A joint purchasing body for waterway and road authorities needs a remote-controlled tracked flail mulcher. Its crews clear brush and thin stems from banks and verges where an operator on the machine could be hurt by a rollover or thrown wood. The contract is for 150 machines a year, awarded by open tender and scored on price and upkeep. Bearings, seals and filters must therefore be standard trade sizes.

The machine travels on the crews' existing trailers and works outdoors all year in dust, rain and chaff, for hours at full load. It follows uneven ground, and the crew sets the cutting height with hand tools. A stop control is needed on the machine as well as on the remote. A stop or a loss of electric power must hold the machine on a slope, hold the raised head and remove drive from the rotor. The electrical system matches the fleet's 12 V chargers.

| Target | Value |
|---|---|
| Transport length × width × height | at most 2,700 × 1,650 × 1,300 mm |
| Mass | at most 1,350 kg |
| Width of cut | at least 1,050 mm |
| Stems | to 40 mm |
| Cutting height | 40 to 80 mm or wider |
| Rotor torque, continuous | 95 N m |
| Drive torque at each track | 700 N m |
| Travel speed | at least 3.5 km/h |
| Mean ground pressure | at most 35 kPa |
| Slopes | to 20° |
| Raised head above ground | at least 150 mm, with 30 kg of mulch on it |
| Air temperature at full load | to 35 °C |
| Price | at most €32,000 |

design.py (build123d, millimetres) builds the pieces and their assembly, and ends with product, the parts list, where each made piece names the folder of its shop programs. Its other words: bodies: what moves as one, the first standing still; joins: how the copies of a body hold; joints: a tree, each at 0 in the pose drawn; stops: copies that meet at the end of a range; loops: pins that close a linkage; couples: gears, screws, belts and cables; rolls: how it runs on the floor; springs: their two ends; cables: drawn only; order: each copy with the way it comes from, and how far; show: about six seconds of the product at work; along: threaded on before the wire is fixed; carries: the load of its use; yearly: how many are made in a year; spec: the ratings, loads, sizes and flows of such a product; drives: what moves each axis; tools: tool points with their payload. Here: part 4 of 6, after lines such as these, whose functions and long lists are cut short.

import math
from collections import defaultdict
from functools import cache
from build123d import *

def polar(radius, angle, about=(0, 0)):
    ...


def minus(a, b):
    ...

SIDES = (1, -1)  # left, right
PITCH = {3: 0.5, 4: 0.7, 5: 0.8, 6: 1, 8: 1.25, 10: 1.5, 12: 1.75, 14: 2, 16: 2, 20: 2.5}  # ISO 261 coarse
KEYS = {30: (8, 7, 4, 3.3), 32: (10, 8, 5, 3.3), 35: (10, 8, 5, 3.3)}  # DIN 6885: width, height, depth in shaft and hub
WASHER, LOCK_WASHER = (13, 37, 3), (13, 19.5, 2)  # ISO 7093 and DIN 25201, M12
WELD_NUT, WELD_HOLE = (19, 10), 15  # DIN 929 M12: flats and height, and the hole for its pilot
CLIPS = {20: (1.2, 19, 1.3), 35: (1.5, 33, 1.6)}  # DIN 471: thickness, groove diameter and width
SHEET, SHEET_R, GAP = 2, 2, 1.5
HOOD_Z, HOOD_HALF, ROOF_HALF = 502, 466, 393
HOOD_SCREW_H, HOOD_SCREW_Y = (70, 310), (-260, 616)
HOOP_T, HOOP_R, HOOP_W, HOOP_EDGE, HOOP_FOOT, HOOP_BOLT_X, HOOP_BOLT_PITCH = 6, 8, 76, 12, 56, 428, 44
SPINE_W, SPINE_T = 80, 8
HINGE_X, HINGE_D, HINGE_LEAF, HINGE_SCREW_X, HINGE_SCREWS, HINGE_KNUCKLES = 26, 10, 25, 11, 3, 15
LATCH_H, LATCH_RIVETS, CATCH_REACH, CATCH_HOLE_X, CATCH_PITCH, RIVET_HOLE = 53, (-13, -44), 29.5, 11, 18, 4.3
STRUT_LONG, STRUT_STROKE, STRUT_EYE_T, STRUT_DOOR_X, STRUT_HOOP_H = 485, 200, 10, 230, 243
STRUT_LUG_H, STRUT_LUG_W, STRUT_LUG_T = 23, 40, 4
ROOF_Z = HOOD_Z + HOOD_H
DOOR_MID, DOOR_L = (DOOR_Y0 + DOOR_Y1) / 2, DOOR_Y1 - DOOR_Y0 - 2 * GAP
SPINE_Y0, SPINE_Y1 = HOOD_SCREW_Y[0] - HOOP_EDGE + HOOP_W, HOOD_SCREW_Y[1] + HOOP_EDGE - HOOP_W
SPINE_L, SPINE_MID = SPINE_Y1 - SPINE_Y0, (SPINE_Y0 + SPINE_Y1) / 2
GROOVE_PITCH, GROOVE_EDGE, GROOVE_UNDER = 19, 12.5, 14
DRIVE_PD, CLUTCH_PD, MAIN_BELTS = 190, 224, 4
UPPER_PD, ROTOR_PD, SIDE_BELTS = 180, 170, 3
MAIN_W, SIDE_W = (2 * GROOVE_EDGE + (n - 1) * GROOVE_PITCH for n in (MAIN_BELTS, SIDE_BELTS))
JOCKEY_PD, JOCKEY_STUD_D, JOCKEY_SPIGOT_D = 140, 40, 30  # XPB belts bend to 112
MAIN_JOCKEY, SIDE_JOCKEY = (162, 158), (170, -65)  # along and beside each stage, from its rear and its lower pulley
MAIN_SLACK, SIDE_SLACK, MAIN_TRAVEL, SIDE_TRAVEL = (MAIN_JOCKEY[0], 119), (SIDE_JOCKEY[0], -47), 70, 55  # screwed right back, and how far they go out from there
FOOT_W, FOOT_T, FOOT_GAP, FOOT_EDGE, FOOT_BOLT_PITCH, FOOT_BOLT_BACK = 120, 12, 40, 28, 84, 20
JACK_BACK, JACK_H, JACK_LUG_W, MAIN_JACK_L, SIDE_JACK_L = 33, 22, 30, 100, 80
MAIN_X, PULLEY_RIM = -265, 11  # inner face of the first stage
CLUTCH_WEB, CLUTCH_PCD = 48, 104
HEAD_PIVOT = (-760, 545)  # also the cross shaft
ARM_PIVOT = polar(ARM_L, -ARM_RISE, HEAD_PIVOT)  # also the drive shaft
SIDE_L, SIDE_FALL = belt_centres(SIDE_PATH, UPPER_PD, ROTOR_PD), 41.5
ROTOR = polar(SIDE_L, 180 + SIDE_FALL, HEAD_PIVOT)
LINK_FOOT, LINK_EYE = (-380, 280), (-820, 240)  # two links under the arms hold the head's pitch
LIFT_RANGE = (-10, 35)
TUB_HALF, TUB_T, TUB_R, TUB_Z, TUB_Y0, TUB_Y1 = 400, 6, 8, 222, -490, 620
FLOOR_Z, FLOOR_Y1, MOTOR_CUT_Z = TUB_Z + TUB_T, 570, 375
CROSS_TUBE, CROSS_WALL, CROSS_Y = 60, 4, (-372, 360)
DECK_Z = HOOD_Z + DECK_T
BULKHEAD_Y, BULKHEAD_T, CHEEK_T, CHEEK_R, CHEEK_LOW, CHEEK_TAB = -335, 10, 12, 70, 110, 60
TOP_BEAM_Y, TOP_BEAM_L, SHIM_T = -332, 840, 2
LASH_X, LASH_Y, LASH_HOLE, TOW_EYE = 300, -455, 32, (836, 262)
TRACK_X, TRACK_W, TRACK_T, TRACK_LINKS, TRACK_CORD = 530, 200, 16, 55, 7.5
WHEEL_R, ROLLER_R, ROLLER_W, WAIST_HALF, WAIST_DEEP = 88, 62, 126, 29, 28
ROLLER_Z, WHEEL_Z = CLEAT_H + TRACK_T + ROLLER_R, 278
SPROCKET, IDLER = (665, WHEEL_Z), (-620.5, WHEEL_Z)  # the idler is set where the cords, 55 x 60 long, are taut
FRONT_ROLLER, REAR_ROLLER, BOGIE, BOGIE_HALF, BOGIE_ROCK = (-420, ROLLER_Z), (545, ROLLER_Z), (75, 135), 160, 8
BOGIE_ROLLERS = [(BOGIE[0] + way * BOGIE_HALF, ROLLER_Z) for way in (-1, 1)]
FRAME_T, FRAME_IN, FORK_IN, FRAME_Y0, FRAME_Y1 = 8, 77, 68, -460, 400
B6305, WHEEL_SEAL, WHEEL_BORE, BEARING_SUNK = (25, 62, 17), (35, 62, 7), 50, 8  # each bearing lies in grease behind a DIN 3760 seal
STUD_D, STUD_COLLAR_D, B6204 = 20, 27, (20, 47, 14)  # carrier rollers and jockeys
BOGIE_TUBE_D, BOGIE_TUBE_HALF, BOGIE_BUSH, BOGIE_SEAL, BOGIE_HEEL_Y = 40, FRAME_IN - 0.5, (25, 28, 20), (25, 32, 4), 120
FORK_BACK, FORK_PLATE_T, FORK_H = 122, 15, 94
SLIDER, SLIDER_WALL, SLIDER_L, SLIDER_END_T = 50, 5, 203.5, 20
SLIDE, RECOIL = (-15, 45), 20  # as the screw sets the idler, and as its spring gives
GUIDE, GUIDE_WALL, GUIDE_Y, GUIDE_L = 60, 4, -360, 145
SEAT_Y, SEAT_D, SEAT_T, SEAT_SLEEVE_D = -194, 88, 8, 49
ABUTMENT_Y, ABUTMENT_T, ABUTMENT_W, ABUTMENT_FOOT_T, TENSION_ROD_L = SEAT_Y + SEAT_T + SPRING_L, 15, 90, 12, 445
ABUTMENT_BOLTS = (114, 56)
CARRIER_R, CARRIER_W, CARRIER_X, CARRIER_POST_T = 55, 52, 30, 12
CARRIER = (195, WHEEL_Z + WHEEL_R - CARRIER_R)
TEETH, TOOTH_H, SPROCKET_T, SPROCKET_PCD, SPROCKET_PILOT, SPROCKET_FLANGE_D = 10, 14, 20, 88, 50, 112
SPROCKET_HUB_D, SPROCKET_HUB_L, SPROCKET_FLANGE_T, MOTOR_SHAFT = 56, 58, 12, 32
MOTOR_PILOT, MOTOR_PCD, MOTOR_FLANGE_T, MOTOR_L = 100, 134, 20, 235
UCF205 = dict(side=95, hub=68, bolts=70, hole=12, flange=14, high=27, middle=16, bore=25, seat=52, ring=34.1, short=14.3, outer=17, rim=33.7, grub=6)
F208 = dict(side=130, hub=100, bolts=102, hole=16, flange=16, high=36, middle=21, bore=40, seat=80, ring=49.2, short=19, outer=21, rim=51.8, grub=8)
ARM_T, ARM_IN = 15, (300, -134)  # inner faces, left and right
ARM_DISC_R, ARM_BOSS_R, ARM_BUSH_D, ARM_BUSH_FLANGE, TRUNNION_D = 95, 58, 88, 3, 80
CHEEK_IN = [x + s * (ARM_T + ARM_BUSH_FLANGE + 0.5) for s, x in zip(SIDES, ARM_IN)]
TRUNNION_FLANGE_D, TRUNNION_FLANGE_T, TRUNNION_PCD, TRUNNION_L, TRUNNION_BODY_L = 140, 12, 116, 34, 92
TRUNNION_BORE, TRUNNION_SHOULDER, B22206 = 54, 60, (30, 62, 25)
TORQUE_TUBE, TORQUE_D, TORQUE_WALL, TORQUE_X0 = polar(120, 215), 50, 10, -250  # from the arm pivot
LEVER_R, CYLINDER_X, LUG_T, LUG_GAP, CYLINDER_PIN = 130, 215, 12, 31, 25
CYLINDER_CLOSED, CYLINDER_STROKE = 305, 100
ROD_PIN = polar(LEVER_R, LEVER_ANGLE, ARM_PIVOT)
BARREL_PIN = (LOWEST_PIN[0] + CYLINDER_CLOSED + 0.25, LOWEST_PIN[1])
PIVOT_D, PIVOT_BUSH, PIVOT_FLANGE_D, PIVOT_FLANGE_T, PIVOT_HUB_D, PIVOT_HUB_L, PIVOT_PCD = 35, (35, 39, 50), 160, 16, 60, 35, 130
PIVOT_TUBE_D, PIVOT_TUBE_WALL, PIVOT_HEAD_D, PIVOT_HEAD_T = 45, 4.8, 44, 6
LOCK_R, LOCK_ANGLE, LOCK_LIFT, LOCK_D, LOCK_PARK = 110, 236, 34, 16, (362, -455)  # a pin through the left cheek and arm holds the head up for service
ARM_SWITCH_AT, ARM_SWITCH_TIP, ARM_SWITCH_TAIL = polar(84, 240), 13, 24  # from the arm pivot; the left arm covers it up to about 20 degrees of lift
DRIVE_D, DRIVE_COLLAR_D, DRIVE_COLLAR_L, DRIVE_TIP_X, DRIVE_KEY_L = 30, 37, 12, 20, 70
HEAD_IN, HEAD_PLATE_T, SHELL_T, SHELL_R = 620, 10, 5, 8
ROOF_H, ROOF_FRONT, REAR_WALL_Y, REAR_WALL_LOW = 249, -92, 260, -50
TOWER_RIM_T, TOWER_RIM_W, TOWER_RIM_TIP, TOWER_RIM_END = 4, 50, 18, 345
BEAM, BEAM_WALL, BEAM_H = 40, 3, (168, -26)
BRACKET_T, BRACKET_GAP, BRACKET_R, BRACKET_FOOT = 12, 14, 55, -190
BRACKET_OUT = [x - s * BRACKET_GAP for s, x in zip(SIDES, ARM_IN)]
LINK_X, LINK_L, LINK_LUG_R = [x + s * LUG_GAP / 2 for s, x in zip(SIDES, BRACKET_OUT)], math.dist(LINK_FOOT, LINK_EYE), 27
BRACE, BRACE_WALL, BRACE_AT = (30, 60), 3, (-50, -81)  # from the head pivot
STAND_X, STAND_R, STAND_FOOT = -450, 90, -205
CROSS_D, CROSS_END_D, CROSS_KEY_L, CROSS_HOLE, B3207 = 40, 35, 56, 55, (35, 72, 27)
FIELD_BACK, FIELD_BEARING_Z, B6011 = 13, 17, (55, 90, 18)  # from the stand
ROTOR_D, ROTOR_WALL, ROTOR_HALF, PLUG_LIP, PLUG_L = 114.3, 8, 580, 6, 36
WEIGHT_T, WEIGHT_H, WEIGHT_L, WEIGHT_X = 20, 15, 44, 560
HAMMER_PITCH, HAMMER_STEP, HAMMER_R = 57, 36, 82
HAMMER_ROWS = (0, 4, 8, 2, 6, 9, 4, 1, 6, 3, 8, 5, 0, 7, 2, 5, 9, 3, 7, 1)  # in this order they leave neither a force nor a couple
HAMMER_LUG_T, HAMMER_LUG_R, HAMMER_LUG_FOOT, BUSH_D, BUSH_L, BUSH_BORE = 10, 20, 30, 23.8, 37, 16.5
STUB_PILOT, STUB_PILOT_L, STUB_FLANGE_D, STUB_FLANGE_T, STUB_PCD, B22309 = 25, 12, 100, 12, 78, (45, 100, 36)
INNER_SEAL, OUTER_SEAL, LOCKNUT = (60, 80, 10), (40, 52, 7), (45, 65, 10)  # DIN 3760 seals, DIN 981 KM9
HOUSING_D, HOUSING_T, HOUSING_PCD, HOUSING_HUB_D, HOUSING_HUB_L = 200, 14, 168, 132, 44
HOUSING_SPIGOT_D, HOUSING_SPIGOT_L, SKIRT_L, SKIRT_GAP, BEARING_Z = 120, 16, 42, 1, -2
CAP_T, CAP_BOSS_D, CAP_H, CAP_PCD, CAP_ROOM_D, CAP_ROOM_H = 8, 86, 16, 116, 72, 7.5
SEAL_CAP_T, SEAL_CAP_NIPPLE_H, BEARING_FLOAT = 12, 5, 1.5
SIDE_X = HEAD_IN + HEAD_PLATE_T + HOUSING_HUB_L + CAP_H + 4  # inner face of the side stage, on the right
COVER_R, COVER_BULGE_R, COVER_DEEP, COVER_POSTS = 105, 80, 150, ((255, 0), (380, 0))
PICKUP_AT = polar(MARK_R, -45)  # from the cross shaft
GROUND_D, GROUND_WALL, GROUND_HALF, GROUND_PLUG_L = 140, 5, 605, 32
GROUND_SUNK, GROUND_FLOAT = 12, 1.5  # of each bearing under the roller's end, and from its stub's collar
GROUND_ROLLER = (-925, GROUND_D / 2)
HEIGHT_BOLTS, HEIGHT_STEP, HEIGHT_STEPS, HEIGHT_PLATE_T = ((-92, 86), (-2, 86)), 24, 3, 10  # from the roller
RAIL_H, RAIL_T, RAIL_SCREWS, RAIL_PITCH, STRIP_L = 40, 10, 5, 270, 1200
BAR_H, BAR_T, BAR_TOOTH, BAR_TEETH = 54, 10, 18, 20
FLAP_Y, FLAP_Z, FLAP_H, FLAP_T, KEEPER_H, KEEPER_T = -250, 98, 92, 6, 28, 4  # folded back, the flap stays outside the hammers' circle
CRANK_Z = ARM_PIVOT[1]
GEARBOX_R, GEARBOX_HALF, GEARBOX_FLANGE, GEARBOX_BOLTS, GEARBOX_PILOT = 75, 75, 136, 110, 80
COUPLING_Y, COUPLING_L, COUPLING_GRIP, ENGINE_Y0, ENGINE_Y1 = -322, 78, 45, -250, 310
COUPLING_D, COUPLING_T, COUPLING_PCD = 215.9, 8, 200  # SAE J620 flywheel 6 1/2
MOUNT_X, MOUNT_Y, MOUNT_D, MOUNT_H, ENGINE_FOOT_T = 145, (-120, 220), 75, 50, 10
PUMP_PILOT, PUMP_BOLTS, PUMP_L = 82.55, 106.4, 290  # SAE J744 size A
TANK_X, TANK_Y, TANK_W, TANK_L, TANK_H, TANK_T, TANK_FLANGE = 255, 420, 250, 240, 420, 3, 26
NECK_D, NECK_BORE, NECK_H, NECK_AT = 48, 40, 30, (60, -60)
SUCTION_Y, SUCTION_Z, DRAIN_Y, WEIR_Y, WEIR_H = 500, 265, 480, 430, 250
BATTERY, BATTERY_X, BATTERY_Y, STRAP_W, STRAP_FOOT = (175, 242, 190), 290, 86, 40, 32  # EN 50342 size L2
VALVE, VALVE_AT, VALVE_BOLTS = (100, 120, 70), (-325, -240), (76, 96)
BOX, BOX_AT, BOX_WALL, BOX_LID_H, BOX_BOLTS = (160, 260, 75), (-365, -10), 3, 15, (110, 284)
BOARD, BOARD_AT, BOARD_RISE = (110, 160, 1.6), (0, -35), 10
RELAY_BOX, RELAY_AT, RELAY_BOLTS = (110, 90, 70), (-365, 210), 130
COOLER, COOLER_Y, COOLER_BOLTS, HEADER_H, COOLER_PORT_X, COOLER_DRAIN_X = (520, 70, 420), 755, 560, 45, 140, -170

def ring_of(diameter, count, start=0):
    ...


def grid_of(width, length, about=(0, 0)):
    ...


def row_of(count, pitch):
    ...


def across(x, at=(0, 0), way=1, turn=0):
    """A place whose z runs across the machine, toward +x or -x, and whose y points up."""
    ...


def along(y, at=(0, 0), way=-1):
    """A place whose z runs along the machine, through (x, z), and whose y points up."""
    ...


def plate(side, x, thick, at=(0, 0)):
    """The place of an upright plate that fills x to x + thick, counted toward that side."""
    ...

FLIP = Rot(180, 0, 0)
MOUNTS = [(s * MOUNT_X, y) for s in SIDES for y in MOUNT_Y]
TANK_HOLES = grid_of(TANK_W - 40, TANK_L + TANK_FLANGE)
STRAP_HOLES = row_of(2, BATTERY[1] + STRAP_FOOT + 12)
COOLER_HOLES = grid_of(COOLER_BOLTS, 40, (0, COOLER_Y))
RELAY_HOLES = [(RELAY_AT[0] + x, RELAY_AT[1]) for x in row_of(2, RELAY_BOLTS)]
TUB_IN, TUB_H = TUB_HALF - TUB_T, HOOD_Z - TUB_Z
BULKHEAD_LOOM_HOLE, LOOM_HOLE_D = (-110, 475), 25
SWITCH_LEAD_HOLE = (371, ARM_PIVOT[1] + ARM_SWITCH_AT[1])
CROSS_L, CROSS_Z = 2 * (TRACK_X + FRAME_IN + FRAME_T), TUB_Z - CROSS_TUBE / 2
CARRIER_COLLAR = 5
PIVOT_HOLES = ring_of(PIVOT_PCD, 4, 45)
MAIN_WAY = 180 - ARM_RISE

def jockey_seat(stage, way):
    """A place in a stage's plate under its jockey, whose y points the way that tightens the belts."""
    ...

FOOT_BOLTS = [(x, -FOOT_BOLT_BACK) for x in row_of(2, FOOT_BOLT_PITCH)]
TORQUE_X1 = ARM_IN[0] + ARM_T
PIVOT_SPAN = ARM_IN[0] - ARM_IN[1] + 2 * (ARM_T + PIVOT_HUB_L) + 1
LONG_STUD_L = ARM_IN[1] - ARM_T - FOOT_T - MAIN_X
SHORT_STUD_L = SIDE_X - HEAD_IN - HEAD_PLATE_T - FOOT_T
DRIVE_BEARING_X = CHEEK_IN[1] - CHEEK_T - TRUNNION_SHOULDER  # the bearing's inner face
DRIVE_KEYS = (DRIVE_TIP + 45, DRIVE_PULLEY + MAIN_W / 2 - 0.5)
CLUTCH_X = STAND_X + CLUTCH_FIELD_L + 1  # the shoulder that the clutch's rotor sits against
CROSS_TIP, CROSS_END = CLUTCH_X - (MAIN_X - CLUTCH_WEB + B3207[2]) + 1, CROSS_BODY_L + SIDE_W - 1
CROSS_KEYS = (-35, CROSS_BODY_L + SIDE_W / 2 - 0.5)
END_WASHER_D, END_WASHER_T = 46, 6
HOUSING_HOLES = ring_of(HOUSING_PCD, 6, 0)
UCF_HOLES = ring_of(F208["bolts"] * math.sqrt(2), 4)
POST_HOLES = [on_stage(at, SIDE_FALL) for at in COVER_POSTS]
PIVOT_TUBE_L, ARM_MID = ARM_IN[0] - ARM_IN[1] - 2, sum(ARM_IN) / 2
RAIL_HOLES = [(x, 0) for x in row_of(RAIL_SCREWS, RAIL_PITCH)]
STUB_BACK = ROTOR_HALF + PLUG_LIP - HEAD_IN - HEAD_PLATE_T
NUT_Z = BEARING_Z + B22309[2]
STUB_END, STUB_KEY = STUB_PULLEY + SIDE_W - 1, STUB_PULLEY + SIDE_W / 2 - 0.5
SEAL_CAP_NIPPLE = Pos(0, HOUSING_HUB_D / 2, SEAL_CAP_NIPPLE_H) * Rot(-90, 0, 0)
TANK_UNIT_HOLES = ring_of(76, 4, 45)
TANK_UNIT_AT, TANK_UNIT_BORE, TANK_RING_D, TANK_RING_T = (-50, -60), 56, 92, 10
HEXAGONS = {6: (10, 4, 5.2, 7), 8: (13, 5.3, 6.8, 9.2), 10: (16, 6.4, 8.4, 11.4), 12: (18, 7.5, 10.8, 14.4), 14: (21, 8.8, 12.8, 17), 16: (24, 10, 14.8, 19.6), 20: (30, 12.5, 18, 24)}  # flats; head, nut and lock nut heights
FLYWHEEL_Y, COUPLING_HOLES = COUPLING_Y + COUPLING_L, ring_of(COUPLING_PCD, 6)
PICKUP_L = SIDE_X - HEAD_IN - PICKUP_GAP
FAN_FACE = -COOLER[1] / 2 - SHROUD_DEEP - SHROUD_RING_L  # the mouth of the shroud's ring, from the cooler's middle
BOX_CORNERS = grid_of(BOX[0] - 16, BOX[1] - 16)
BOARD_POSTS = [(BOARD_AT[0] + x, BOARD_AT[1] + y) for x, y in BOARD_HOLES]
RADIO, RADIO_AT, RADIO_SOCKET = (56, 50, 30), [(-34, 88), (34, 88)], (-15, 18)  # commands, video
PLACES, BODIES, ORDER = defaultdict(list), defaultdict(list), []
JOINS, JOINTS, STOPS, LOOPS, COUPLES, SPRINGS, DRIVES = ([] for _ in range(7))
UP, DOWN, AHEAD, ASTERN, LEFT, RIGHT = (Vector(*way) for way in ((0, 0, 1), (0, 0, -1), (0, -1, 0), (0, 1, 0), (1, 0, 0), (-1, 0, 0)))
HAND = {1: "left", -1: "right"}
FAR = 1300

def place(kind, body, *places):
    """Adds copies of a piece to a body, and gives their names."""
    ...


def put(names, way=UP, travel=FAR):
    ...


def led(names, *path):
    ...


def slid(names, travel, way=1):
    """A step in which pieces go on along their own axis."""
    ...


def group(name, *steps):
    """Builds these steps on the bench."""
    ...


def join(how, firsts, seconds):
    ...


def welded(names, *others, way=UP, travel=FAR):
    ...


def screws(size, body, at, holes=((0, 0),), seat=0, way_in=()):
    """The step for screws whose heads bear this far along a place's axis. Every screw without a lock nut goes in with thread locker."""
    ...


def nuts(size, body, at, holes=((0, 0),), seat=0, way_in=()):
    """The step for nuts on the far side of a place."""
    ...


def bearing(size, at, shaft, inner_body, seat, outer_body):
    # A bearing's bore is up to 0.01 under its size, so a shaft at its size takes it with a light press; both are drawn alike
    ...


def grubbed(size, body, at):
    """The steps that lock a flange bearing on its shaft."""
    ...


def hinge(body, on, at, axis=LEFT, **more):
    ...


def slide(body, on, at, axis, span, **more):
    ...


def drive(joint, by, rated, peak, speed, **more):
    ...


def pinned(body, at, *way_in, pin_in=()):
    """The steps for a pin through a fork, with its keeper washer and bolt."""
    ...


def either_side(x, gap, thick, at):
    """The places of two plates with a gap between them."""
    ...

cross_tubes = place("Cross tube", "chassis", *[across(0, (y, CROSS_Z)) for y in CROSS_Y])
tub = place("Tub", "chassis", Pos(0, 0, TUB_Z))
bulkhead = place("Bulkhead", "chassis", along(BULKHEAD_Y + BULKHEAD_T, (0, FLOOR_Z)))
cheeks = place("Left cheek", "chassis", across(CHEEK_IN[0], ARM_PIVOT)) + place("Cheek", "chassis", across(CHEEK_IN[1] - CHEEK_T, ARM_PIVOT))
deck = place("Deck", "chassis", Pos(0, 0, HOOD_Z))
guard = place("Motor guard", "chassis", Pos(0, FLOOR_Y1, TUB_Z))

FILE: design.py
ORDER += [
    put(tub),
    welded(cross_tubes, tub, way=DOWN),
    welded(place("Floor beam", "chassis", *[along(sum(CROSS_Y) / 2, (s * CYLINDER_X, CROSS_Z)) for s in SIDES]), tub, cross_tubes, way=DOWN),
    welded(bulkhead, tub),
    welded(cheeks, bulkhead, way=AHEAD),  # on a mandrel through both bores
    welded(place("Link foot", "chassis", *[at for x in LINK_X for at in either_side(x, LUG_GAP, LUG_T, LINK_FOOT)]), tub, bulkhead, way=AHEAD),
    welded(place("Lashing eye", "chassis", *[plate(s, LASH_X - LUG_T / 2, LUG_T) for s in SIDES]), tub, cross_tubes[:1], way=DOWN),
    welded(place("Corner post", "chassis", along(TUB_Y0 + TUB_T, (TUB_IN, FLOOR_Z))), tub),
    welded(place("Cylinder foot", "chassis", *[at for s in SIDES for at in either_side(s * CYLINDER_X, LUG_GAP, LUG_T, BARREL_PIN)]), tub),
    welded(place("Battery tray", "chassis", Pos(BATTERY_X, BATTERY_Y, FLOOR_Z)), tub),
    welded(deck, tub),
    welded(place("Top beam", "chassis", across(0, (TOP_BEAM_Y, DECK_Z + CROSS_TUBE / 2))), bulkhead, deck),
    welded(guard, tub, deck, way=DOWN),
    welded(place("Tow rib", "chassis", *[plate(s, CYLINDER_X - LUG_T / 2, LUG_T) for s in SIDES]), tub, cross_tubes[1:], guard, deck, way=DOWN),
]


def track_frame(s):
    x, out = s * TRACK_X, LEFT * s
    inner = place("Inner frame", "chassis", plate(s, TRACK_X - FRAME_IN - FRAME_T, FRAME_T))
    outer = place("Outer frame", "chassis", plate(s, TRACK_X + FRAME_IN, FRAME_T))
    top = place("Frame top", "chassis", Pos(x, 0, TUB_Z))
    foot = place("Guide foot", "chassis", Pos(x, GUIDE_Y, FLOOR_Z))
    post = place("Carrier post", "chassis", plate(s, TRACK_X + CARRIER_X - CARRIER_COLLAR - CARRIER_POST_T, CARRIER_POST_T, CARRIER))
    stub = place("Carrier axle", "chassis", across(x + s * CARRIER_X, CARRIER, s))
    abutment = place("Abutment", "chassis", along(ABUTMENT_Y + ABUTMENT_T, (x, WHEEL_Z)))
    bed, holes = Pos(x, ABUTMENT_Y + ABUTMENT_T / 2, FLOOR_Z), grid_of(*ABUTMENT_BOLTS)
    sole = place("Abutment foot", "chassis", bed)
    built = group(f"{HAND[s]} abutment", put(sole), welded(abutment, sole))
    ORDER.extend([
        welded(inner + outer, cross_tubes, way=DOWN),
        welded(top, inner, outer, cross_tubes, travel=200),
        welded(place("Sprocket plate", "chassis", plate(s, TRACK_X + FRAME_IN + FRAME_T, FRAME_T, SPROCKET)), outer, way=out),
        welded(foot + post, top),
        welded(place("Guide", "chassis", along(GUIDE_Y, (x, WHEEL_Z))), foot),
        welded(stub, post, way=out),
        put(built, out),
        screws("Hex bolt M12x35", "chassis", bed, holes, ABUTMENT_FOOT_T),
        nuts("Lock nut M12", "chassis", bed, holes, -TUB_T),
    ])
    return top, stub, abutment


frames = {s: track_frame(s) for s in SIDES}


# ---- Undercarriage
def sealed_bearing(face, sunk, frame, wheel, body):
    """The steps for a 6305 and its seal, under a wheel's end face."""
    seal = place("Wheel seal", body, face * FLIP)
    join("press", seal, wheel)
    return [slid(bearing("6305", face * Pos(0, 0, -sunk - B6305[2]), [], frame, wheel, body), 40), slid(seal, 20, -1)]


def wheel_set(kind, length, body, frame, x, at):
    """A spool on two bearings, packed with grease and sealed, with its distance tube and spacers."""
    wheel = place(kind, body, across(x, at))
    steps = [put(wheel), put(place("Distance tube", frame, across(x, at)), LEFT)]
    for end in SIDES:
        face = across(x + end * ROLLER_W / 2, at, end)
        steps += [*sealed_bearing(face, BEARING_SUNK, frame, wheel, body), slid(place(f"{length} spacer", frame, face * Pos(0, 0, -BEARING_SUNK)), 20)]
    hinge(body, frame, (x, *at))
    return group(body, *steps), wheel


def through_axle(kind, body, x, half, at, lap=0):
    """An axle from the inner side, and a washer and bolt from each; lap is a second plate on the outer side."""
    steps = [put(place(kind, body, across(x, at)), RIGHT * math.copysign(1, x), 2 * (half + FRAME_T) + 5)]
    for end in SIDES:
        more = lap * (end * x > 0)
        face = across(x + end * (half + FRAME_T + more), at, end)
        steps += [slid(place("End washer", body, face), 10), screws("Hex bolt M12x35" if more else "Hex bolt M12x30", body, face, seat=END_WASHER_T)]
    return steps


def bogie(s):
    x, body = s * TRACK_X, f"{HAND[s]} bogie"
    tube = place("Bogie tube", body, across(x, BOGIE))
    plates = place("Bogie plate", body, *either_side(x, 2 * FORK_IN, FRAME_T, BOGIE))
    steps, wheels = [put(tube), welded(plates[:1], tube, way=LEFT), welded(plates[1:], tube, way=RIGHT)], []
    for end in SIDES:
        face = across(x + end * BOGIE_TUBE_HALF, BOGIE, -end)
        bush, seal = place("Bogie bush", body, face * Pos(0, 0, BOGIE_SEAL[2])), place("Bogie seal", body, face)
        join("press", bush + seal, tube)
        steps += [slid(bush, 30, -1), slid(seal, 10, -1)]
    hinge(body, "chassis", (x, *BOGIE), range=[-BOGIE_ROCK, BOGIE_ROCK], holds_by="load")
    STOPS.extend({"joint": body, "at": way * BOGIE_ROCK, "between": [plates[0], frames[s][0][0]]} for way in (-1, 1))
    for name, at in zip(("second", "third"), BOGIE_ROLLERS):
        built, wheel = wheel_set("Track roller", "Short", f"{HAND[s]} {name} roller", body, x, at)
        steps += [put(built, DOWN), *through_axle("Short axle", body, x, FORK_IN, at)]
        wheels.append((f"{HAND[s]} {name} roller", wheel))
    built = group(body, *steps)
    ORDER.extend([put(built, DOWN), *through_axle("Bogie pin", "chassis", x, FRAME_IN, BOGIE)])
    return wheels


def tensioner(s):
    """Two pairs of jammed nuts cage the spring on the screw. Turning the rear pair sets the idler, and the spring's friction keeps the setting."""
    x, body, screw, recoil = s * TRACK_X, f"{HAND[s]} idler slide", f"{HAND[s]} tension screw", f"{HAND[s]} recoil"
    back_y, rear_y, nut, abutment = IDLER[0] + FORK_BACK, ABUTMENT_Y + ABUTMENT_T, HEXAGONS[20][2], frames[s][2]

    def on_rod(y):
        return along(y, (x, WHEEL_Z), 1)

    bar, seat = place("Tension rod", screw, on_rod(rear_y + 2 * nut + 5)), place("Spring seat", recoil, on_rod(SEAT_Y))
    spring = place("Recoil spring", "chassis", on_rod(SEAT_Y + SEAT_T))
    collar, outer_collar, stop_nut, jam_nut = (place("Nut M20", screw, on_rod(y)) for y in (SEAT_Y - nut, SEAT_Y - 2 * nut, rear_y, rear_y + nut))
    built = group(recoil, put(seat), put(spring, ASTERN))
    ORDER.extend([put(built), put(collar), put(outer_collar), led(bar, ASTERN * TENSION_ROD_L, UP * FAR), *[led(part, ASTERN * nut * run, UP * FAR) for part, run in ((stop_nut, 2.5), (jam_nut, 1.5))]])
    back, slider = place("Fork back", body, along(back_y, (x, WHEEL_Z))), place("Slider", body, on_rod(back_y + SLIDER_L / 2))
    end = place("Slider end", body, on_rod(back_y + SLIDER_L))
    slide(recoil, "chassis", (x, SEAT_Y, WHEEL_Z), ASTERN, [0, RECOIL])
    hinge(screw, recoil, (x, SEAT_Y, WHEEL_Z), AHEAD, range=[360 * at / PITCH[20] for at in SLIDE], holds_by=collar + seat)
    slide(body, recoil, (x, *IDLER), ASTERN, SLIDE, comes_out=True)
    COUPLES.append({"follows": body, "drive": screw, "ratio": PITCH[20] / 360, "between": end + bar})
    STOPS.extend({"joint": joint, "at": at, "between": meet} for joint, at, meet in ((recoil, 0, stop_nut + abutment), (recoil, RECOIL, seat + abutment), (body, SLIDE[1], end + outer_collar)))
    SPRINGS.append({"copy": spring[0], "from": ["chassis", (x, ABUTMENT_Y, WHEEL_Z)], "to": [recoil, (x, SEAT_Y + SEAT_T, WHEEL_Z)]})
    steps = [put(back), welded(place("Fork arm", body, *either_side(x, 2 * FORK_IN, FRAME_T, IDLER)), back), welded(slider, back), welded(end, slider)]
    built, wheel = wheel_set("Idler", "Short", f"{HAND[s]} idler", body, x, IDLER)
    built = group(f"{HAND[s]} fork", *steps, put(built, AHEAD), *through_axle("Short axle", body, x, FORK_IN, IDLER))
    ORDER.append(put(built, AHEAD))
    return f"{HAND[s]} idler", wheel


def carrier(s):
    body, at = f"{HAND[s]} carrier roller", across(s * (TRACK_X + CARRIER_X), CARRIER, s)
    wheel = place("Carrier roller", body, at)
    rings = [bearing("6204", at * Pos(0, 0, z), frames[s][1], "chassis", wheel, body) for z in (0, CARRIER_W - B6204[2])]
    built = group(body, put(wheel), slid(rings[0], 20, -1), slid(rings[1], 20))
    ORDER.extend([put(built, LEFT * s), slid(place("Large washer", "chassis", at * Pos(0, 0, CARRIER_W)), 10), screws("Hex bolt M12x25", "chassis", at, seat=CARRIER_W + WASHER[2])])
    hinge(body, "chassis", at.position)
    return body, wheel


def final_drive(s):
    """The sprocket goes between the frames with its outer bearing; then the motor's shaft enters its hub."""
    x, body = s * TRACK_X, f"{HAND[s]} sprocket"
    at = across(x - s * SPROCKET_T / 2, SPROCKET, s, 90)
    wall, unit = across(x + s * (FRAME_IN + 2 * FRAME_T), SPROCKET, s), across(x + s * (FRAME_IN + FRAME_T), SPROCKET, -s)
    mount = across(x - s * (FRAME_IN + FRAME_T), SPROCKET, s)
    wheel, stub = place("Sprocket", body, at), place("Sprocket stub", body, at * Pos(0, 0, SPROCKET_T))
    ring = place("UCF205 inner ring", body, unit)
    built = group(
        body,
        put(place("Sprocket hub", body, at)),
        slid(wheel, 30),
        slid(stub, 30),
        screws("Hex bolt M10x45", body, at, ring_of(SPROCKET_PCD, 6, 30), SPROCKET_T + SPROCKET_FLANGE_T),
        slid(place("UCF205 housing", "chassis", unit) + ring, 50, -1),
        *grubbed(UCF205, body, unit),
    )
    motor = place("Track motor", "chassis", mount) + place("Track motor shaft", body, mount * Rot(0, 0, 90))
    holes = grid_of(UCF205["bolts"], UCF205["bolts"])
    ORDER.extend([
        put(built, ASTERN),
        screws("Button screw M10x35", "chassis", wall, holes),
        nuts("Lock nut M10", "chassis", wall, holes, -FRAME_T - UCF205["flange"]),
        led(motor, RIGHT * s * 135, UP * 45, AHEAD * 260, UP * FAR),
        screws("Cap screw M10x45", "chassis", mount * FLIP, ring_of(MOTOR_PCD, 4, 45), MOTOR_FLANGE_T, (RIGHT * s * MOTOR_L, UP * 45, AHEAD * 260, UP * FAR)),
        nuts("Lock nut M10", "chassis", mount * FLIP, ring_of(MOTOR_PCD, 4, 45), -FRAME_T, [ASTERN * FAR]),
    ])
    hinge(body, "chassis", (x, *SPROCKET), LEFT)
    drive(body, motor, 700, 875, 660, brake=True)  # at 160 and 200 bar; 36 L/min gives 4 km/h
    return body, wheel


def undercarriage(s):
    wheels = []
    for name, at, lap in (("front", FRONT_ROLLER, 0), ("rear", REAR_ROLLER, FRAME_T)):
        built, wheel = wheel_set("Track roller", "Long", f"{HAND[s]} {name} roller", "chassis", s * TRACK_X, at)
        ORDER.extend([put(built, DOWN), *through_axle("Long axle", "chassis", s * TRACK_X, FRAME_IN, at, lap)])
        wheels.append((f"{HAND[s]} {name} roller", wheel))
    return [*wheels, *bogie(s), tensioner(s), carrier(s), final_drive(s)]


track_wheels = {s: undercarriage(s) for s in SIDES}

# ---- Gearbox, lift and drive shaft
gearbox = place("Gearbox", "chassis", Pos(0, *ARM_PIVOT)) + place("Gearbox input", "crankshaft", Pos(0, *ARM_PIVOT)) + place("Gearbox output", "drive shaft", across(0, ARM_PIVOT, -1))
ORDER += [
    put(place("Loom grommet", "chassis", along(BULKHEAD_Y, BULKHEAD_LOOM_HOLE)), AHEAD),
    led(place("Loom grommet", "chassis", along(BULKHEAD_Y, SWITCH_LEAD_HOLE)), AHEAD * 60, UP * FAR),
    put(place("Gearbox shim", "chassis", along(BULKHEAD_Y, (0, CRANK_Z))), AHEAD),
    put(gearbox, AHEAD),
    screws("Hex bolt M10x25", "chassis", along(BULKHEAD_Y + BULKHEAD_T, (0, CRANK_Z), 1), grid_of(GEARBOX_BOLTS, GEARBOX_BOLTS), way_in=(ASTERN * 30, UP * FAR)),
]

CYLINDER_OUT = math.dist(BARREL_PIN, ROD_PIN) - CYLINDER_CLOSED
CYLINDER_TILT = math.degrees(math.asin((ROD_PIN[1] - BARREL_PIN[1]) / math.dist(BARREL_PIN, ROD_PIN)))
hinge("arms", "chassis", (0, *ARM_PIVOT), RIGHT, range=LIFT_RANGE)


def level_link(s, x):
    body, at = f"{HAND[s]} link", across(x, LINK_FOOT, -1, math.degrees(math.asin((LINK_EYE[1] - LINK_FOOT[1]) / LINK_L)))
    hinge(body, "chassis", at.position)
    LOOPS.append({"between": [body, "head"], "at": (x, *LINK_EYE), "axis": LEFT})
    ORDER.extend([put(place("Level link", body, at), AHEAD), *pinned("chassis", across(x, LINK_FOOT, s), AHEAD * FAR)])


def cylinder(s):
    at, barrel, piston = across(s * CYLINDER_X, BARREL_PIN, -1, CYLINDER_TILT), f"{HAND[s]} cylinder", f"{HAND[s]} piston"
    unit = place("Lift cylinder", barrel, at) + place("Lift piston", piston, at * Pos(CYLINDER_OUT, 0))
    hinge(barrel, "chassis", at.position)
    slide(piston, barrel, at.position, at.x_axis.direction, [-CYLINDER_OUT, CYLINDER_STROKE - CYLINDER_OUT])
    LOOPS.append({"between": [piston, "arms"], "at": (s * CYLINDER_X, *ROD_PIN), "axis": LEFT})
    ORDER.extend([put(unit, AHEAD), *pinned("chassis", across(s * CYLINDER_X, BARREL_PIN, -s), AHEAD * 110, UP * FAR)])
    return unit


for s, x in zip(SIDES, LINK_X):
    level_link(s, x)
cylinders = [cylinder(s) for s in SIDES]
drive("arms", cylinders[0], 2600, 4200, 11, brake=True)  # both cylinders, at 55 and 90 bar; the load-holding valve is the brake

MAIN_SEAT = across(ARM_IN[1] - ARM_T, ARM_PIVOT) * jockey_seat(MAIN_SLACK, MAIN_WAY) * Rot(0, 180, 0)
SIDE_SEAT = across(-HEAD_IN - HEAD_PLATE_T, ROTOR) * jockey_seat(SIDE_SLACK, SIDE_FALL) * Rot(0, 180, 0)


def jack_lug(seat):
    """The place of the lug behind a jockey's seat; z points away from the jockey."""
    return seat * Pos(0, -JACK_BACK, JACK_H) * Rot(90, 0, 0)


def jockey(body, on, kinds, seat, out, length, bolt, jack_length):
    """A jockey this far out from its seat on a plate's right side. The jack screw tensions the belts and carries their pull; the two bolts then clamp the foot."""
    base, wide = seat * Pos(0, out), {"Jockey": MAIN_W, "Side jockey": SIDE_W}[kinds[0]]
    at, jack = base * Pos(0, 0, FOOT_T + length), jack_lug(seat)
    foot, stud, wheel = place("Jockey foot", on, base), place(kinds[1], on, at), place(kinds[0], body, at)
    rings = [bearing("6204", at * Pos(0, 0, z), stud, on, wheel, body) for z in (0, wide - B6204[2])]
    hinge(body, on, at.position, RIGHT)
    return [
        led(group(f"{body} foot", put(foot), welded(stud, foot, way=RIGHT)), seat.y_axis.direction * FOOT_W, DOWN * FAR),
        slid(place("Large washer", on, *[seat * Pos(*hole, FOOT_T) for hole in FOOT_BOLTS]), 8),
        screws(bolt, on, seat, FOOT_BOLTS, FOOT_T + WASHER[2]),
        put(place("Nut M10", on, jack * FLIP), RIGHT, 25),
        screws(f"Hex bolt M10x{jack_length}", on, jack, seat=jack_length + JOCKEY_STUD_D / 2 - JACK_BACK - out),
        led(group(body, put(wheel), slid(rings[0], 20, -1), slid(rings[1], 20)), RIGHT * (wide + 6), DOWN * FAR),
        put(place("Circlip 20", on, at * Pos(0, 0, wide + 0.05)), RIGHT, 10),
    ]


TORQUE_AT = (ARM_PIVOT[0] + TORQUE_TUBE[0], ARM_PIVOT[1] + TORQUE_TUBE[1])
torque_tube = place("Torque tube", "arms", across((TORQUE_X0 + TORQUE_X1) / 2, TORQUE_AT))
arms = place("Arm", "arms", across(ARM_IN[0], ARM_PIVOT), across(ARM_IN[1] - ARM_T, ARM_PIVOT))
levers = place("Lift lever", "arms", *[at for s in SIDES for at in either_side(s * CYLINDER_X, LUG_GAP, LUG_T, TORQUE_AT)])
steps = [put(torque_tube), welded(levers[:2] + arms[:1], torque_tube, way=LEFT), welded(levers[2:] + arms[1:], torque_tube, way=RIGHT)]  # on mandrels through both pivots
steps.append(welded(place("Jack lug", "arms", jack_lug(MAIN_SEAT)), arms[1:], way=RIGHT))
for s, x in zip(SIDES, (TORQUE_X1, TORQUE_X0)):
    plug = place("Tube cap", "arms", across(x, TORQUE_AT, s))
    join("press", plug, torque_tube)
    steps.append(slid(plug, 20))
for s, inner, arm in zip(SIDES, ARM_IN, arms):
    face = across(inner + s * ARM_T, HEAD_PIVOT, s)
    bush = place("Arm bush", "arms", across(inner + s * ARM_T, ARM_PIVOT, s))
    flange, liner = place("Pivot flange", "arms", face), place("Pivot bush", "arms", face * Pos(0, 0, -ARM_T))
    join("press", bush, [arm])
    join("press", liner, flange)
    steps.append(put(place("Grease nipple", "arms", Pos(inner + s * ARM_T / 2, ARM_PIVOT[0], ARM_PIVOT[1] + ARM_BOSS_R))))
    steps += [slid(bush, 20), slid(flange, 20), slid(liner, 55), screws("Hex bolt M14x50", "arms", face * FLIP, PIVOT_HOLES, ARM_T), nuts("Lock nut M14", "arms", face * FLIP, PIVOT_HOLES, -PIVOT_FLANGE_T)]
built = group("arms", *steps, *jockey("main jockey", "arms", ("Jockey", "Long stud"), MAIN_SEAT, MAIN_JOCKEY[1] - MAIN_SLACK[1], LONG_STUD_L, "Hex bolt M12x30", MAIN_JACK_L))
TRUNNIONS = [across(x + s * CHEEK_T, ARM_PIVOT, s) for s, x in zip(SIDES, CHEEK_IN)]
TRUNNION_HOLES = ring_of(TRUNNION_PCD, 4, 45)
ORDER += [led(built, AHEAD * 20, UP * FAR), led(place("Left trunnion", "chassis", TRUNNIONS[0]), LEFT * (TRUNNION_L + 2), UP * FAR), screws("Hex bolt M10x25", "chassis", TRUNNIONS[0], TRUNNION_HOLES, TRUNNION_FLANGE_T)]


def keyed(size, body, at, middle):
    """The step for a key in its seat on a shaft's +x side."""
    shaft, kind = size
    return slid(place(kind, body, at * Plane((shaft / 2 - KEYS[shaft][2], 0, middle), x_dir=(0, 0, 1), z_dir=(1, 0, 0)).location), 12)

def end_bolted(body, at):
    return [slid(place("End washer", body, at), 30), slid(place("Lock washer", body, at * Pos(0, 0, END_WASHER_T)), 30), screws("Hex bolt M12x30", body, at, seat=END_WASHER_T + LOCK_WASHER[2])]


KEY_8, KEY_10 = (DRIVE_D, "Key 8x7"), (CROSS_END_D, "Key 10x8")
at = across(DRIVE_BEARING_X, ARM_PIVOT, -1)
drive_shaft, trunnion = place("Drive shaft", "drive shaft", at), place("Drive trunnion", "chassis", TRUNNIONS[1])
built = group(
    "drive shaft",
    put(drive_shaft),
    put(bearing("22206", at, drive_shaft, "drive shaft", [], "chassis"), RIGHT),
    put(trunnion, LEFT),
    put(place("Bore circlip", "chassis", at * Pos(0, 0, B22206[2] + 0.05)), RIGHT),
    put(place("Pulley spacer", "drive shaft", at * Pos(0, 0, B22206[2])), RIGHT),
    *[keyed(KEY_8, "drive shaft", at, middle) for middle in DRIVE_KEYS],
)
drive_pulley = place("Drive pulley", "drive shaft", across(MAIN_X, ARM_PIVOT, -1))
lock_pin = place("Lock pin", "chassis", Pos(*LOCK_PARK, FLOOR_Z))  # parked
join("rests", lock_pin, tub)
ORDER += [
    put(built, RIGHT),
    screws("Hex bolt M10x25", "chassis", TRUNNIONS[1], TRUNNION_HOLES, TRUNNION_FLANGE_T),
    *[step for s in SIDES for step in pinned("arms", across(s * CYLINDER_X, ROD_PIN, -1), AHEAD * 110, RIGHT * 20, DOWN * FAR, pin_in=[AHEAD * 110, DOWN * FAR])],
    put(drive_pulley, RIGHT),
    *end_bolted("drive shaft", across(MAIN_X - MAIN_W, ARM_PIVOT, -1)),
    put(lock_pin, UP, 70),
    slid(place("Arm switch", "chassis", TRUNNIONS[0] * Pos(*ARM_SWITCH_AT)), ARM_SWITCH_TIP + 2),
]
hinge("drive shaft", "chassis", (0, *ARM_PIVOT), RIGHT)

for s in SIDES:
    track, (*followers, (sprocket, teeth)) = place("Track", "chassis", across(s * TRACK_X)), track_wheels[s]
    ORDER.append({"put": track, "in_place": "wound"})
    COUPLES += [{"follows": body, "drive": sprocket, "between": wheel + teeth, "belt": track[0]} for body, wheel in followers]

# ---- Tanks, engine, cooler and electrics
for s in SIDES:
    at = Pos(s * TANK_X, TANK_Y, FLOOR_Z)
    lid = at * Pos(0, 0, 2 * TANK_T + TANK_H)
    floor, top = place("Tank floor", "chassis", at), place("Tank top", "chassis", lid * Pos(0, 0, -TANK_T / 2) * Rot(0, 90 - 90 * s, 0) * Pos(0, 0, -TANK_T / 2))
    neck, unit = (lid * Pos(s * x, y) for x, y in (NECK_AT, TANK_UNIT_AT))
    oil, base, drain = s < 0, at * Pos(0, 0, TANK_T), Pos(s * TANK_X, DRAIN_Y, FLOOR_Z) * FLIP
    walls = place("Suction wall" if oil else "Tank wall", "chassis", base) + place("Tank wall", "chassis", base * Rot(0, 0, 180))
    inside, outlet = [], across(s * (TANK_X - TANK_W / 2), (SUCTION_Y, SUCTION_Z))
    if oil:
        inside = [
            welded(place("Tank weir", "chassis", along(WEIR_Y, (s * TANK_X, FLOOR_Z + TANK_T))), floor),
            welded(place("Filler neck", "chassis", outlet), walls[:1], way=LEFT),
        ]
    built = group(
        f"{HAND[s]} tank",
        put(floor),
        welded(walls[:1], floor),
        welded(walls[1:], floor, walls[:1]),
        *inside,
        welded(top, walls),
        welded(place("Weld nut", "chassis", drain), floor, way=DOWN),  # all round, oil-tight
        welded(place("Filler neck", "chassis", neck) + place("Tank flange", "chassis", unit), top),
        put(place("Return filter" if oil else "Tank unit", "chassis", unit * Pos(0, 0, TANK_RING_T))),
        screws("Cap screw M5x12", "chassis", unit, TANK_UNIT_HOLES, TANK_RING_T + 4),
        put(place("Breather cap" if oil else "Filler cap", "chassis", neck * Pos(0, 0, NECK_H))),
        put(place("Drain plug", "chassis", drain * Pos(0, 0, WELD_NUT[1])), DOWN),
        *([put(place("Suction strainer", "chassis", outlet * Pos(0, 0, NECK_H)), LEFT)] if oil else []),
    )
    ORDER += [put(built), screws("Hex bolt M6x10", "chassis", at, TANK_HOLES, TANK_T)]

at = Pos(0, 0, CRANK_Z)
engine = place("Engine", "chassis", at) + place("Crankshaft", "crankshaft", at)
engine += [name for kind in ("Governor", "Air cleaner", "Silencer", "Exhaust lagging") for name in place(kind, "chassis", at)]
pump = place("Pump", "chassis", at * Pos(0, ENGINE_Y1)) + place("Pump shaft", "crankshaft", at * Pos(0, ENGINE_Y1))
hub = along(COUPLING_Y, (0, CRANK_Z), 1)
coupling = place("Coupling", "crankshaft", hub)
join("clamp", coupling, gearbox[1:2])
built = group(
    "engine",
    put(engine),
    put(coupling, AHEAD),
    screws("Cap screw M8x20", "crankshaft", hub * FLIP, COUPLING_HOLES, COUPLING_T - COUPLING_L),
    put(pump, ASTERN),
    screws("Cap screw M10x30", "chassis", along(ENGINE_Y1, (0, CRANK_Z), 1), [(x, 0) for x in row_of(2, PUMP_BOLTS)], 12),
)
floor, shelf = Pos(0, 0, FLOOR_Z), Pos(0, 0, DECK_Z)
FAN_Y, FAN_Z = COOLER_Y + FAN_FACE, DECK_Z + COOLER[2] / 2
ORDER += [
    put(place("Engine mount", "chassis", *[floor * Pos(*at) for at in MOUNTS])),
    screws("Hex bolt M12x20", "chassis", Pos(0, 0, TUB_Z) * FLIP, [(x, -y) for x, y in MOUNTS]),
    led(built, ASTERN * (COUPLING_GRIP + 1), UP * FAR),
    *[screws("Hex bolt M12x25", "chassis", floor, [(s * MOUNT_X, y) for y in MOUNT_Y], MOUNT_H + ENGINE_FOOT_T, (UP * 60, LEFT * s * 105, UP * FAR)) for s in SIDES],
    put(place("Valve block", "chassis", floor * Pos(*VALVE_AT))),
    screws("Cap screw M6x20", "chassis", floor, grid_of(*VALVE_BOLTS, VALVE_AT), 14),
    put(place("Battery", "chassis", floor * Pos(BATTERY_X, BATTERY_Y, SHEET))),
    put(place("Battery strap", "chassis", floor * Pos(BATTERY_X, BATTERY_Y))),
    screws("Hex bolt M6x10", "chassis", floor, [(BATTERY_X, BATTERY_Y + y) for y in STRAP_HOLES], SHEET),
    put(place("Cooler", "chassis", shelf * Pos(0, COOLER_Y)) + place("Fan motor", "chassis", Pos(0, FAN_Y, FAN_Z)) + place("Fan", "fan", along(FAN_Y, (0, FAN_Z), 1))),
    screws("Hex bolt M6x12", "chassis", shelf, COOLER_HOLES, 5),
    put(place("Relay box", "chassis", shelf * Pos(*RELAY_AT))),
    screws("Button screw M6x10", "chassis", shelf, RELAY_HOLES, BOX_WALL),
]
hinge("crankshaft", "chassis", (0, 0, CRANK_Z), AHEAD)
hinge("fan", "chassis", (0, FAN_Y, FAN_Z), ASTERN)
drive("fan", ["Fan motor-1", "Fan-1"], 3.4, 4.3, 16800)  # at 80 and 100 bar, on the gear pump's whole flow

at = shelf * Pos(*BOX_AT)
box, radios = place("Control box", "chassis", at), place("Radio module", "chassis", *[at * Pos(*where, BOX_WALL) for where in RADIO_AT])
join("glue", radios, box)  # with foam tape
built = group(
    "control box",
    put(box),
    put(place("Controller board", "chassis", at * Pos(*BOARD_AT, BOX_WALL + BOARD_RISE))),
    screws("Button screw M3x8", "chassis", at, BOARD_POSTS, BOX_WALL + BOARD_RISE + BOARD[2]),
    put(radios),
    put(place("Control box lid", "chassis", at * Pos(0, 0, BOX[2]))),
    screws("Cap screw M4x25", "chassis", at, BOX_CORNERS, BOX[2] + BOX_LID_H),
)
ORDER += [put(built), screws("Button screw M6x10", "chassis", at, grid_of(*BOX_BOLTS), BOX_WALL)]

# ---- The head is built aside
hinge("head", "arms", (0, *HEAD_PIVOT), RIGHT)  # the links set its angle; at work the arms float, and it stands on its ground roller
hinge("cross shaft", "head", (0, *HEAD_PIVOT), RIGHT)
hinge("rotor", "head", (0, *ROTOR), RIGHT)
hinge("ground roller", "head", (0, *GROUND_ROLLER))


def on_head(y, z):
    return (ROTOR[0] + y, ROTOR[1] + z)


BAR_AT = along(ROTOR[0], (0, ROTOR[1] + ROOF_H - SHELL_T - RAIL_H / 2))
FLAP_AT = along(ROTOR[0] + FLAP_Y + RAIL_T, (0, ROTOR[1] + FLAP_Z), 1)
roof, front = place("Head roof", "head", across(0, ROTOR)), place("Head front", "head", across(0, ROTOR))
beams = place("Head beam", "head", *[across(0, on_head(REAR_WALL_Y + BEAM / 2, z)) for z in BEAM_H])
rails = place("Rail", "head", BAR_AT * Pos(0, 0, -RAIL_T), FLAP_AT * Pos(0, 0, -RAIL_T))
side_plate, drive_plate = place("Side plate", "head", plate(1, HEAD_IN, HEAD_PLATE_T, ROTOR)), place("Drive plate", "head", plate(-1, HEAD_IN, HEAD_PLATE_T, ROTOR))
brackets = place("Head bracket", "head", across(BRACKET_OUT[0] - BRACKET_T, HEAD_PIVOT), across(BRACKET_OUT[1], HEAD_PIVOT))
link_lugs = place("Link lug", "head", *[plate(s, s * x + LUG_GAP / 2, LUG_T, HEAD_PIVOT) for s, x in zip(SIDES, LINK_X)])
pivot_tube = place("Pivot tube", "head", across(ARM_MID, HEAD_PIVOT))
shell = [
    put(roof),
    welded(front, roof, way=AHEAD),
    welded(beams[:1], roof, way=ASTERN),
    welded(brackets + link_lugs, roof, beams, way=ASTERN),
    welded(beams[1:], roof, way=DOWN),
    welded(rails[:1], roof, way=DOWN),
    welded(side_plate, roof, front, beams, rails, way=LEFT),
    put(rails[1:], DOWN),
    welded(drive_plate, roof, front, beams, rails, way=RIGHT),
    *[welded(place("Weld nut", "head", *[across(s * HEAD_IN, ROTOR, -s) * Pos(*at) for at in HOUSING_HOLES]), side, way=RIGHT * s, travel=20) for s, side in zip(SIDES, (side_plate, drive_plate))],
    welded(place("Tower rim", "head", plate(-1, HEAD_IN + HEAD_PLATE_T, TOWER_RIM_W, ROTOR)), drive_plate, way=RIGHT),
    welded(place("Jack lug", "head", jack_lug(SIDE_SEAT)), drive_plate, way=RIGHT),
    welded(place("Shaft stand", "head", across(STAND_X - BRACKET_T, HEAD_PIVOT)), roof, beams[:1]),
    welded(place("Brace", "head", across(ARM_MID, (HEAD_PIVOT[0] + BRACE_AT[0], HEAD_PIVOT[1] + BRACE_AT[1]))), brackets),
    welded(pivot_tube, brackets, way=LEFT),
    slid(place("Shredding bar", "head", BAR_AT), 30),
    screws("Hex bolt M10x20", "head", BAR_AT, RAIL_HOLES, BAR_T),
    slid(place("Flap", "head", FLAP_AT), 30),
    slid(place("Flap keeper", "head", FLAP_AT * Pos(0, 0, FLAP_T)), 30),
    screws("Hex bolt M10x20", "head", FLAP_AT, RAIL_HOLES, FLAP_T + KEEPER_T),
    *jockey("side jockey", "head", ("Side jockey", "Short stud"), SIDE_SEAT, SIDE_SLACK[1] - SIDE_JOCKEY[1], SHORT_STUD_L, "Hex bolt M12x25", SIDE_JACK_L),
]


def rotor_drum():
    """Twenty hammers in ten rows, each on a hardened bush between two lugs."""
    tube = place("Rotor tube", "rotor", across(0, ROTOR))
    steps = [put(tube), *[welded(place("Rotor plug", "rotor", across(s * (ROTOR_HALF + PLUG_LIP), ROTOR, s)), tube, way=LEFT * s) for s in SIDES]]
    stations = [across(x, ROTOR, -1, row * HAMMER_STEP) * Pos(HAMMER_R, 0) for row, x in zip(HAMMER_ROWS, row_of(len(HAMMER_ROWS), HAMMER_PITCH))]
    for at in stations:
        steps.append(welded(place("Hammer lug", "rotor", at * Pos(0, 0, BUSH_L / 2), at * Pos(0, 0, -BUSH_L / 2 - HAMMER_LUG_T)), tube, way=at.x_axis.direction))
    for s, row in zip(SIDES, (HAMMER_ROWS[-1], HAMMER_ROWS[0])):
        for turn in (90, 270):
            at = across(s * WEIGHT_X + WEIGHT_T / 2, ROTOR, -1, row * HAMMER_STEP + turn)
            steps.append(welded(place("Balance weight", "rotor", at), tube, way=at.x_axis.direction))
    for k, at in enumerate(stations):
        body, bolt = f"hammer {k + 1}", at if k else at * FLIP  # both end bolts are drawn toward the middle
        built = group(body, put(place("Hammer", body, at)), slid(place("Hardened bush", "rotor", at * Pos(0, 0, -BUSH_L / 2)), 60))
        steps += [put(built, at.x_axis.direction), screws("Hex bolt M16x80", "rotor", bolt, seat=BUSH_L / 2 + HAMMER_LUG_T), nuts("Lock nut M16", "rotor", bolt, seat=-BUSH_L / 2 - HAMMER_LUG_T)]
        hinge(body, "rotor", at.position, RIGHT, slack=True)
    return group("rotor", *steps)


def rotor_end(s, stub, cap_):
    at = across(s * (HEAD_IN + HEAD_PLATE_T), ROTOR, s)
    shaft, housing, lid = place(stub, "rotor", at), place("Bearing housing", "head", at), place(cap_, "head", at * Pos(0, 0, HOUSING_HUB_L))
    seal = place("Inner seal", "head", at * Pos(0, 0, INNER_SEAL[2] - HOUSING_SPIGOT_L) * FLIP)
    shift, on_hub = BEARING_FLOAT * (s > 0), at * Pos(0, 0, HOUSING_HUB_L)
    rings = place("22309 inner ring", "rotor", at * Pos(0, 0, BEARING_Z + shift)) + place("22309 outer ring", "head", at * Pos(0, 0, BEARING_Z + shift))
    join("press", seal, housing)
    join("press", rings[:1], shaft)
    if s > 0:
        closing = [screws("Cap screw M6x20", "head", on_hub, ring_of(CAP_PCD, 4, 45), CAP_T), put(place("Grease nipple", "head", on_hub * Pos(0, 0, CAP_H - 2)), LEFT)]
    else:
        lip = place("Outer seal", "head", on_hub * Pos(0, 0, CAP_H) * FLIP)
        join("press", lip, lid)
        closing = [screws("Cap screw M6x25", "head", on_hub, ring_of(CAP_PCD, 4, 45), SEAL_CAP_T), put(lip, RIGHT), slid(place("Grease nipple", "head", on_hub * SEAL_CAP_NIPPLE), 20)]
    return [
        put(shaft, LEFT * s),
        screws("Cap screw M10x30", "rotor", at, ring_of(STUB_PCD, 6, 30), STUB_BACK + STUB_FLANGE_T),
        put(group(f"{HAND[s]} housing", put(housing), put(seal, RIGHT * s)), LEFT * s),
        screws("Hex bolt M12x35", "head", at, HOUSING_HOLES, HOUSING_T),
        put(rings, LEFT * s),
        put(place("Bearing nut", "rotor", at * Pos(0, 0, NUT_Z + shift)), LEFT * s),
        put(lid, LEFT * s),
        *closing,
    ]


def ground_roller():
    tube = place("Ground tube", "ground roller", across(0, GROUND_ROLLER))
    steps, bolts = [put(tube)], []
    for s in SIDES:
        at = across(s * GROUND_HALF, GROUND_ROLLER, s)
        plug, stub = place("Ground plug", "ground roller", at), place("Ground stub", "head", at)
        side = place("Height plate", "head", plate(s, HEAD_IN - HEIGHT_PLATE_T, HEIGHT_PLATE_T, GROUND_ROLLER))
        hanger = group(f"{HAND[s]} roller hanger", put(side), welded(stub, side, way=RIGHT * s))
        steps += [welded(plug, tube, way=LEFT * s), *sealed_bearing(at, GROUND_SUNK, "head", plug, "ground roller"), put(hanger, LEFT * s)]
        bolts.append(screws("Hex bolt M10x20", "head", across(s * (HEAD_IN - HEIGHT_PLATE_T), GROUND_ROLLER, -s), [(-s * y, z) for y, z in HEIGHT_BOLTS], way_in=(AHEAD * 120, DOWN * FAR)))
    return [put(group("ground roller", *steps), DOWN), *bolts]


def cross_drive():
    """Cross shaft, clutch and side stage."""
    at, outer, inner = across(CLUTCH_X, HEAD_PIVOT, -1), across(-HEAD_IN, HEAD_PIVOT), across(STAND_X - BRACKET_T, HEAD_PIVOT, -1)
    shaft = place("Cross shaft", "cross shaft", at)
    units = [place("F208 housing", "head", face * Rot(0, 0, 45)) + place("F208 inner ring", "cross shaft", face) for face in (outer, inner)]
    face = across(MAIN_X, HEAD_PIVOT, -1)
    # Armature, pulley and the 3207's outer ring idle until the field pulls the armature onto the keyed rotor. The clutch is drawn engaged, so all turn as one
    clutch = [name for kind in ("Clutch rotor", "Clutch armature") for name in place(kind, "cross shaft", across(CLUTCH_X, HEAD_PIVOT, 1, 180))]
    clutch += place("Clutch field", "head", across(STAND_X, HEAD_PIVOT))
    wheel = place("Clutch pulley", "cross shaft", face)
    idle = bearing("3207", face * Pos(0, 0, CLUTCH_WEB - B3207[2]), [], "cross shaft", wheel, "cross shaft")
    upper, lower = across(-SIDE_X, HEAD_PIVOT, -1), across(-SIDE_X, ROTOR, -1)
    pulleys = place("Rotor pulley", "rotor", lower) + place("Upper pulley", "cross shaft", upper)
    belts = place("Side belt", "head", *[across(-SIDE_X - GROOVE_EDGE - k * GROOVE_PITCH, ROTOR, 1, SIDE_FALL) for k in range(SIDE_BELTS)])
    COUPLES.append({"follows": "cross shaft", "drive": "rotor", "between": pulleys[::-1], "belt": belts[0]})
    COUPLES.append({"follows": "side jockey", "drive": "rotor", "between": ["Side jockey-1", pulleys[0]], "belt": belts[0]})
    cover = across(-HEAD_IN - HEAD_PLATE_T - COVER_DEEP, ROTOR, 1, SIDE_FALL)
    band, lid = place("Cover band", "head", cover), place("Cover face", "head", cover * Pos(0, 0, -SHEET))
    return [
        put(units[0] + units[1]),
        screws("Hex bolt M14x45", "head", outer, UCF_HOLES, F208["flange"], (LEFT * 22, (UP + ASTERN) * FAR)),
        nuts("Lock nut M14", "head", outer, UCF_HOLES, -HEAD_PLATE_T),
        screws("Hex bolt M14x50", "head", inner * FLIP, UCF_HOLES, BRACKET_T, (UP * FAR,)),
        nuts("Lock nut M14", "head", inner * FLIP, UCF_HOLES, -F208["flange"], (RIGHT * 22, (UP + ASTERN) * FAR)),
        put(shaft, RIGHT),
        *grubbed(F208, "cross shaft", outer),
        *grubbed(F208, "cross shaft", inner),
        *[keyed(KEY_10, "cross shaft", at, middle) for middle in CROSS_KEYS],
        led(clutch, LEFT * (CLUTCH_X - STAND_X - FIELD_BACK + 4 - CROSS_TIP), UP * FAR),
        led(group("clutch pulley", put(wheel), put(idle, RIGHT)), LEFT * 65, UP * FAR),
        screws("Cap screw M8x60", "cross shaft", face * FLIP, ring_of(CLUTCH_PCD, 6)),
        *end_bolted("cross shaft", face * Pos(0, 0, CLUTCH_WEB - B3207[2]) * FLIP),
        slid(place("Speed pickup", "head", outer * Pos(*PICKUP_AT)), PICKUP_L + 2),
        keyed(KEY_10, "rotor", across(-HEAD_IN - HEAD_PLATE_T, ROTOR, -1), STUB_KEY),
        put(pulleys, RIGHT),
        {"put": belts, "in_place": "wound"},  # they lie in both pulleys as these slide on, with the jockey screwed right back
        *end_bolted("cross shaft", upper * Pos(0, 0, SIDE_W)),
        *end_bolted("rotor", lower * Pos(0, 0, SIDE_W)),
        put(place("Cover post", "head", *[across(-HEAD_IN - HEAD_PLATE_T, on_head(*hole), -1) for hole in POST_HOLES]), RIGHT),
        put(group("belt cover", put(band), welded(lid, band, way=RIGHT)), RIGHT),
        screws("Hex bolt M10x20", "head", cover * FLIP, [(u, -v) for u, v in COVER_POSTS], SHEET),
    ]


built = group("head", *shell, *ground_roller(), led(rotor_drum(), DOWN * 60 + AHEAD * 22, DOWN * FAR), *rotor_end(1, "Free stub", "Blind cap"), *rotor_end(-1, "Drive stub", "Seal cap"), *cross_drive())
at = across(ARM_MID + PIVOT_SPAN / 2, HEAD_PIVOT)
ORDER += [
    put(built, AHEAD),
    put(place("Pivot pin", "head", at), LEFT),
    slid(place("Circlip 35", "head", at * Pos(0, 0, -PIVOT_SPAN - CLIPS[PIVOT_D][0] - 0.05)), 10, -1),
    screws("Cap screw M8x16", "head", along(HEAD_PIVOT[0] + PIVOT_TUBE_D / 2, (ARM_MID, HEAD_PIVOT[1]), 1)),
]
ORDER += [step for s, x in zip(SIDES, LINK_X) for step in pinned("head", across(x, LINK_EYE, s), DOWN * FAR)]
belts = place("Main belt", "arms", *[across(MAIN_X - GROOVE_EDGE - k * GROOVE_PITCH, ARM_PIVOT, 1, MAIN_WAY) for k in range(MAIN_BELTS)])
ORDER.append({"put": belts, "in_place": "wound"})
COUPLES += [
    {"follows": "drive shaft", "drive": "cross shaft", "between": [*drive_pulley, "Clutch pulley-1"], "belt": belts[0]},
    {"follows": "main jockey", "drive": "cross shaft", "between": ["Jockey-1", "Clutch pulley-1"], "belt": belts[0]},
    {"follows": "crankshaft", "drive": "drive shaft", "ratio": 1, "between": gearbox[1:], "unit": True},
]
ROTOR_RATIO = DRIVE_PD / CLUTCH_PD * UPPER_PD / ROTOR_PD
# The engine's 103 N m, less the fan at full speed, and 3% in the gearbox and in each stage. Rotor, tracks and fan share it: the controller slows the tracks as the engine's speed droops
drive("rotor", engine[:2], 99, 117, round(2600 * 6 * ROTOR_RATIO))

# ---- Hood
hood = Pos(0, 0, HOOD_Z)
hoops = place("Hoop", "chassis", *[hood * Pos(0, y) * Rot(0, 0, turn) for y, turn in zip(HOOD_SCREW_Y, (0, 180))])
spine = place("Spine", "chassis", Pos(0, SPINE_MID, ROOF_Z - SHEET - SPINE_T))
sills = place("Sill", "chassis", *[across(s * (HOOD_HALF - SHEET), (DOOR_MID, HOOD_Z), s) for s in SIDES])
NUT_8 = HEXAGONS[8][2]
STRUT_Y = SPINE_Y1 - NUT_8 - STRUT_EYE_T / 2
STRUT_FOOT, STRUT_TOP = (HOOD_HALF - SHEET - HOOP_T - STRUT_LUG_H, HOOD_Z + STRUT_HOOP_H), (STRUT_DOOR_X, ROOF_Z - SHEET - STRUT_LUG_H)
LATCHES = {s: across(s * HOOD_HALF, (DOOR_MID, HOOD_Z + LATCH_H), s, 90) for s in SIDES}
DOOR_PIN = (HINGE_X, ROOF_Z - SHEET + HINGE_D / 2)


def strut_span(angle):
    """From eye to eye with the door this far open."""
    arm = minus(STRUT_TOP, DOOR_PIN)
    return math.dist(STRUT_FOOT, polar(math.hypot(*arm), math.degrees(math.atan2(arm[1], arm[0])) + angle, DOOR_PIN))


DOOR_OPEN = max(angle for angle in range(90) if strut_span(angle) <= STRUT_LONG)
steps = [put(hoops), welded(spine, hoops)]
